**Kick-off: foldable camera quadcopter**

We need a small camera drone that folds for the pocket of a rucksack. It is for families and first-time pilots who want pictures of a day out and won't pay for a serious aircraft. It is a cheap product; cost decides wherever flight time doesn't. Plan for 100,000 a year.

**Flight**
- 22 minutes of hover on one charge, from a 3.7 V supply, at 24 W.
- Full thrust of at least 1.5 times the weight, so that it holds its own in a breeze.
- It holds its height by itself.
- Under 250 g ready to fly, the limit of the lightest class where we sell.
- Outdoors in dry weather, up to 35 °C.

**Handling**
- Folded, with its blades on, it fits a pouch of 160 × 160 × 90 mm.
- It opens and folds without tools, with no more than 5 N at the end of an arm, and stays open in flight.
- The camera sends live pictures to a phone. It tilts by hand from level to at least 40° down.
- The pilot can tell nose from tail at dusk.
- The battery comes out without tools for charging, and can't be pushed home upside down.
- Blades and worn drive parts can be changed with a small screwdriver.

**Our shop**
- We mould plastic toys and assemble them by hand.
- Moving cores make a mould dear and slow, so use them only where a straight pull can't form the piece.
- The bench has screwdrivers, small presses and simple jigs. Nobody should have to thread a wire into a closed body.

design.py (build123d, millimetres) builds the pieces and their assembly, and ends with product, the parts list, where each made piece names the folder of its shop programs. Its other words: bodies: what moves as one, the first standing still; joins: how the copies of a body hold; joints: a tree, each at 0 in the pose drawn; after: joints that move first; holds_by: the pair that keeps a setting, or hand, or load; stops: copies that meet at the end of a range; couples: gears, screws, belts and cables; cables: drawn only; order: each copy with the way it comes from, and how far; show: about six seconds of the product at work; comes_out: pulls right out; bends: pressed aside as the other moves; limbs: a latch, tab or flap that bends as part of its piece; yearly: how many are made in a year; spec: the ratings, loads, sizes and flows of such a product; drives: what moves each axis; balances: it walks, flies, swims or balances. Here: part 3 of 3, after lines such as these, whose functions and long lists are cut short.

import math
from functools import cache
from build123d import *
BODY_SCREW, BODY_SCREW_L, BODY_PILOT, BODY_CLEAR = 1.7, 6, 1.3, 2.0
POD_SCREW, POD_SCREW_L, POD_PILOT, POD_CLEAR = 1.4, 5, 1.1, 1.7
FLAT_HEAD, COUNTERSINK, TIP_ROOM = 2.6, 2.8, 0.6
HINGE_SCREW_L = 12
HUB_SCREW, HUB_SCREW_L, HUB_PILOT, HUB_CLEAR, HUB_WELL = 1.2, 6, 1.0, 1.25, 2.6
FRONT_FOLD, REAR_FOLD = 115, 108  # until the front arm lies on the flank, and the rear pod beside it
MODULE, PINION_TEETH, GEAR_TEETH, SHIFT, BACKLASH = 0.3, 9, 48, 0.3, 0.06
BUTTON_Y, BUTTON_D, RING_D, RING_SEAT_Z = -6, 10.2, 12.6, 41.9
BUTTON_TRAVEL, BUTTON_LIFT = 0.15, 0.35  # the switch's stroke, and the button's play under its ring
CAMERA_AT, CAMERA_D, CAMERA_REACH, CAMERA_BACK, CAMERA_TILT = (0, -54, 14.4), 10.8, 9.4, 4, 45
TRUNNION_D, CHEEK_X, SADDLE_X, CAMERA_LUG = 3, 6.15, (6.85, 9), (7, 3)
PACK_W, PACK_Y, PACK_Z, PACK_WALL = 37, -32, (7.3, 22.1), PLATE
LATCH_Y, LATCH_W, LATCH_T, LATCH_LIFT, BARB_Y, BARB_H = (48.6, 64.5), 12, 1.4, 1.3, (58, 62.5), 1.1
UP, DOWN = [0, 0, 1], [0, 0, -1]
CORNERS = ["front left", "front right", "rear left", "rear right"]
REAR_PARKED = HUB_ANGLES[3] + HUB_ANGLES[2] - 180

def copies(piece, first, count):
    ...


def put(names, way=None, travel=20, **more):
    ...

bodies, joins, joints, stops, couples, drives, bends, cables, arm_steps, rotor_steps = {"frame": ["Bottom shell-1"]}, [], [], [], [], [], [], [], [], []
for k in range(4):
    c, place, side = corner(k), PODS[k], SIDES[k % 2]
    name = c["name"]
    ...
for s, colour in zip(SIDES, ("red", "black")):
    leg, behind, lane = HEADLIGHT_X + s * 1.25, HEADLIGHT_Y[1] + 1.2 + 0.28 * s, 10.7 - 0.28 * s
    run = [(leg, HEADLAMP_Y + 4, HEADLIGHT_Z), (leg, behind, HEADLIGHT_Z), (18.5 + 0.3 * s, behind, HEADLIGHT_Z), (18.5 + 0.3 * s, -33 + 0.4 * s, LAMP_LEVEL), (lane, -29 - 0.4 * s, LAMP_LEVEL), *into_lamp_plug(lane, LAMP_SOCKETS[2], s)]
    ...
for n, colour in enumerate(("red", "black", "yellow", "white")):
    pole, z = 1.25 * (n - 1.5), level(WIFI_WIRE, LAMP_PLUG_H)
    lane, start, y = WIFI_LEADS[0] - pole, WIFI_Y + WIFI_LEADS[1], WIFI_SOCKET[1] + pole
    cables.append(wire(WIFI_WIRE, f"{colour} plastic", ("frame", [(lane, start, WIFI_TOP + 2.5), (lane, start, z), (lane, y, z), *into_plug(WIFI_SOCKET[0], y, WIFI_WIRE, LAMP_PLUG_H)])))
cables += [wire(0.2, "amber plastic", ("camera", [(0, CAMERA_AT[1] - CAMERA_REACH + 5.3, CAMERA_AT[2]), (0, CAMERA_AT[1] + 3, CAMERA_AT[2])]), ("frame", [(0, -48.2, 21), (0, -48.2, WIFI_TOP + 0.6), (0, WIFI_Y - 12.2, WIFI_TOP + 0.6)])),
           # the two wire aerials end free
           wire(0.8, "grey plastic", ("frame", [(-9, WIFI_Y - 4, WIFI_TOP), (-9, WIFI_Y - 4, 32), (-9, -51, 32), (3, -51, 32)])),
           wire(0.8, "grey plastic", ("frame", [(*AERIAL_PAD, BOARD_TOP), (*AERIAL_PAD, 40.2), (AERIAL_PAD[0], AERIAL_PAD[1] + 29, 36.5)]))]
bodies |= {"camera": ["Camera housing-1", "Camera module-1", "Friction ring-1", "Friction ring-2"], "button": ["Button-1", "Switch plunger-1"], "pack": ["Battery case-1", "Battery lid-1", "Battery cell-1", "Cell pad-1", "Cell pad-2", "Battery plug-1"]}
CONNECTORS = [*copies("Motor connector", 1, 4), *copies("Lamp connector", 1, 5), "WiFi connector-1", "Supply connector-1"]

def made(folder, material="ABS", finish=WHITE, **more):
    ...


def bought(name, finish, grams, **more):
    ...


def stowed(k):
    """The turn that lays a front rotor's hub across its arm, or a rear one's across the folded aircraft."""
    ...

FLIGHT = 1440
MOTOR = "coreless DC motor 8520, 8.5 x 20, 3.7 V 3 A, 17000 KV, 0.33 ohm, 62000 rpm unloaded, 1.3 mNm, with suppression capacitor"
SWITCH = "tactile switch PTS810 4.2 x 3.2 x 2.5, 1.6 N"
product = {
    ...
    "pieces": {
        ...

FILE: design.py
        "Rotor hub": made("hub"), "Clamp plate": made("clamp_plate"),
        "Propeller blade CW": made("blade_cw", "PP"), "Propeller blade CCW": made("blade_ccw", "PP"),
        "Button": made("button", finish="#b4b9bd plastic"), "Button ring": made("button_ring", finish="black plastic"),
        "Gauge light guide": made("light_guide", "PC", "#7a5526 plastic"),
        "Headlight lens": made("headlight", "PC", "#b9c6cf plastic"), "Pod lens": made("pod_lens", "PC", "#69b7f0 plastic"),
        "Camera housing": made("camera_housing", finish="black plastic"),
        "Battery case": made("battery_case", "PP"), "Battery lid": made("battery_lid", "PP"),
        "Flight board": made("flight_board", "FR4", "green"), "Lamp board": made("lamp_board", "FR4", "green"),
        "Barometer foam": made("barometer_foam", "foam", "dark grey foam"), "Barometer cover": made("barometer_cover", "foam", "dark grey foam"),
        "WiFi pad": made("wifi_pad", "foam", "dark grey foam"), "Cell pad": made("cell_pad", "foam", "dark grey foam"),
        "Body screw": {"bought": f"TAPPING {BODY_SCREW}x{BODY_SCREW_L}"}, "Pod screw": {"bought": f"TAPPING {POD_SCREW}x{POD_SCREW_L}"},
        "Hinge screw": {"bought": f"TAPPING {BODY_SCREW}x{HINGE_SCREW_L}"}, "Hub screw": {"bought": f"TAPPING {HUB_SCREW}x{HUB_SCREW_L}"},
        "Cover screw": bought(f"countersunk thread-forming screw KA {POD_SCREW} x {POD_SCREW_L}, cross recess", "zinc steel", 0.05, material="steel",
                              threads=[{"male": True, "d": POD_SCREW, "pitch": -0.5, "from": [0, 0, (POD_SCREW - FLAT_HEAD) / 2], "to": [0, 0, -POD_SCREW_L]}]),
        "Headlamp": {"bought": "LED 3", "finish": "white plastic"}, "Tail lamp": {"bought": "LED 3", "finish": "green plastic"},
        "Friction ring": {"bought": f"ORING {TRUNNION_D}x1", "material": "rubber NBR"},
        "Motor": bought(MOTOR, "nickel", 3.9, material="steel"), "Motor rotor": bought(MOTOR, "copper", 1.0, material="copper"),
        "Pinion": bought(f"brass pinion, module {MODULE}, {PINION_TEETH} teeth, bore 1", "brass", 0.13, material="brass"),
        "Bush": bought("flanged sintered bronze bush 2 x 4 x 3, oiled", "bronze", 0.2, material="sintered bronze"),
        "Camera module": bought("camera module 2 MP with flex cable", "black plastic", 0.3),
        "WiFi module": bought("WiFi video module 3.7 V 1 W with wire aerial", "#a3201c plastic", 2.6),
        "Battery cell": bought("LiPo pouch battery 123468, 3.7 V 3.0 Ah 8C, with protection circuit and thermistor", "aluminium", 54),
        "Battery socket": bought("blade battery connector, 2 poles, 15 A, male", "black plastic", 0.6),
        "Battery plug": bought("blade battery connector, 2 poles, 15 A, female", "black plastic", 0.6),
        "Supply connector": bought("Amass XT30PW-M header with plug XT30U-F, 15 A", "yellow plastic", 1.7),
        "Motor connector": bought("JST EH header B2B-EH-A with plug EHR-2, 3 A", "ivory plastic", 0.22),
        "Lamp connector": bought("Molex PicoBlade header 53047-0210 with plug 51021-0200, 1 A", "ivory plastic", 0.07),
        "WiFi connector": bought("Molex PicoBlade header 53047-0410 with plug 51021-0400, 1 A", "ivory plastic", 0.12),
        "Switch": bought(SWITCH, "steel", 0.05), "Switch plunger": bought(SWITCH, "black plastic", 0.01),
    },
    "bodies": bodies,
    "joins": [*joins, ["Gauge light guide-1", "Top shell-1", "press"], ["Tail lamp-1", "Deck-1", "glue"],
              *([f"Headlamp-{k}", f"Headlight lens-{k}", "glue"] for k in (1, 2)), *([part, "Flight board-1", "solder"] for part in [*CONNECTORS, "Switch-1"]),
              ["Camera module-1", "Camera housing-1", "glue"],
              # the barometer's frame and the WiFi pad have adhesive on both faces, the cell's pads on one; the films are not drawn
              ["Barometer foam-1", "Flight board-1", "glue"], ["Barometer cover-1", "Barometer foam-1", "glue"], ["WiFi pad-1", "Deck-1", "glue"], ["WiFi module-1", "WiFi pad-1", "glue"], *([f"Cell pad-{k}", "Battery cell-1", "glue"] for k in (1, 2)),
              ["Battery lid-1", "Battery case-1", "weld"]],  # ultrasonic; the lid's energy director has melted away and is not drawn
    "joints": [*joints,
               {"name": "camera tilt", "type": "hinge", "on": "frame", "moves": "camera", "at": CAMERA_AT, "axis": [1, 0, 0], "range": [0, CAMERA_TILT], "holds_by": ["Friction ring-1", "Bottom shell-1"]},
               {"name": "button", "type": "slide", "on": "frame", "moves": "button", "at": [0, BUTTON_Y, RING_SEAT_Z], "axis": DOWN, "range": [-BUTTON_LIFT, BUTTON_TRAVEL], "holds_by": ["Switch plunger-1", "Switch-1"]},
               {"name": "pack", "type": "slide", "on": "frame", "moves": "pack", "at": [0, 10, sum(PACK_Z) / 2], "axis": [0, 1, 0], "range": [0, 100], "comes_out": True, "after": {"latch": 5}, "holds_by": ["Battery case-1", "Bottom shell-1"]}],
    "limbs": [{"name": "latch", "of": "Battery case-1", "box": [[-LATCH_W / 2 - 0.4, LATCH_Y[0], PACK_Z[0] - 2], [LATCH_W / 2 + 0.4, LATCH_Y[1] + 0.4, PACK_Z[0] + 2]], "at": [0, LATCH_Y[0], PACK_Z[0] + PACK_WALL / 2], "axis": [1, 0, 0], "range": [0, 5]}],
    "stops": [*stops, {"joint": "camera tilt", "at": 0, "between": ["Camera housing-1", "Bottom shell-1"]}, {"joint": "camera tilt", "at": CAMERA_TILT, "between": ["Camera housing-1", "Deck-1"]},
              {"joint": "button", "at": -BUTTON_LIFT, "between": ["Button-1", "Button ring-1"]}, {"joint": "button", "at": BUTTON_TRAVEL, "between": ["Switch plunger-1", "Switch-1"]},
              {"joint": "pack", "at": 0, "between": ["Battery case-1", "Bottom shell-1"]}],
    "couples": couples,
    "bends": bends,
    "drives": drives,
    "balances": True,
    # Supply rails
    #   VBAT  3.7 V, 7 A in hover and 12.5 A at peak: cell, its protection, blade connector, two 20 AWG silicone leads, XT30 plug J1 of the flight board;
    #         the pack is charged outside the aircraft, through the same blade connector
    #   +3V0  3.0 V, 60 mA: regulator U5, for controller U1, inertial sensor U2, barometer U3 and radio U4
    #   VCAM  3.7 V, 0.3 A: switch Q7, for the WiFi module
    # Loads
    #   motors, 2.0 A each in hover (1.6 A from the cell, at 82% duty) and 3 A at peak: MOSFETs Q1 to Q4 with flyback diodes, plugs J2 to J5, two 26 AWG leads through each hinge
    #   blocked rotor, 9 A: a shunt of 0.015 ohm under each MOSFET feeds an analogue input of U1, which cuts the four gates after 0.1 s over 4.5 A
    #   full power: U1 adds up the four motors' currents and holds them to 14 A together, to spare the 15 A connectors
    #   pod lamps, headlamps and tail lamp: MOSFET Q5 and a resistor each, plugs J6 to J10, two 32 AWG leads each
    #   WiFi module: plug J11, four leads for supply and serial commands; the camera hangs on its flex cable
    #   power button SW1: input of U1, which cuts the four gates; pull-downs keep them off in reset
    "cables": cables,
    "order": [
        *arm_steps,
        {"group": "flight board", "steps": [put("Flight board-1"), put(["Switch-1", "Switch plunger-1"], UP, 5), put(CONNECTORS, UP, 5), put("Barometer foam-1", UP, 10), put("Barometer cover-1", UP, 10)]},
        {"group": "top", "steps": [put("Top shell-1"), put("Button ring-1", DOWN, 26), put("Button-1", DOWN, 26), put("Gauge light guide-1", DOWN, 26)]},
        {"group": "camera", "steps": [put("Camera housing-1"), put("Camera module-1", [0, 1, 0], 18), put("Friction ring-1", [1, 0, 0], 5), put("Friction ring-2", [-1, 0, 0], 5)]},
        *({"group": f"headlight {k}", "steps": [put(f"Headlight lens-{k}"), put(f"Headlamp-{k}", [0, 1, 0], 12)]} for k in (1, 2)),
        {"group": "pack", "steps": [put("Battery case-1"), put(["Battery cell-1", "Battery plug-1"], UP, 25), put(copies("Cell pad", 1, 2), UP, 10), put("Battery lid-1", UP, 18)]},
        put("Bottom shell-1"), put("Battery socket-1", UP, 20), put("@camera", UP, 26, turn={"at": CAMERA_AT, "axis": [1, 0, 0], "angle": 90}),
        put("Deck-1", UP, 20), put(copies("Pod screw", 25, 4), UP, 16), put("WiFi pad-1", UP, 12), put("WiFi module-1", UP, 12), put(["@headlight 1", "@headlight 2", "Tail lamp-1"], UP, 14),
        put("@flight board", UP, 14), put(copies("Pod screw", 21, 4), UP, 16),
        # each arm stands on its pin, turned halfway in, so that its spring goes on slack; it is opened when the body is shut
        *(put(f"@{name} arm", UP, 18) for name in CORNERS), put(copies("Detent spring", 1, 4), UP, 14), put(copies("Pod screw", 29, 4), UP, 14),
        put("@top", UP, 24), put([*copies("Body screw", 1, 6), *copies("Hinge screw", 1, 2)], DOWN, 32), *rotor_steps, put("@pack", [0, 1, 0], 105)],
    "show": [{"move": {"button": BUTTON_TRAVEL}, "seconds": 0.2}, {"light": True, "move": {"button": 0}, "seconds": 0.2},
             {"move": {**{f"{name} rotor": FLIGHT for name in CORNERS}, "camera tilt": 35}, "seconds": 2.6, "steady": True},
             {"move": {**stowed(0), **stowed(1), "rear right rotor": FLIGHT + REAR_PARKED, "camera tilt": 0}, "seconds": 0.7},
             {"move": {"front left fold": FRONT_FOLD, "front right fold": FRONT_FOLD}, "seconds": 1.1},
             {"move": {"rear left fold": REAR_FOLD, "rear right fold": REAR_FOLD}, "seconds": 1.1},
             {"move": {**stowed(2), **stowed(3)}, "seconds": 0.6}],
    "spec": {"grams": 165, "volts": 3.7, "watts": 24, "run_hours": 0.37, "use": "toy, outdoor"},
}
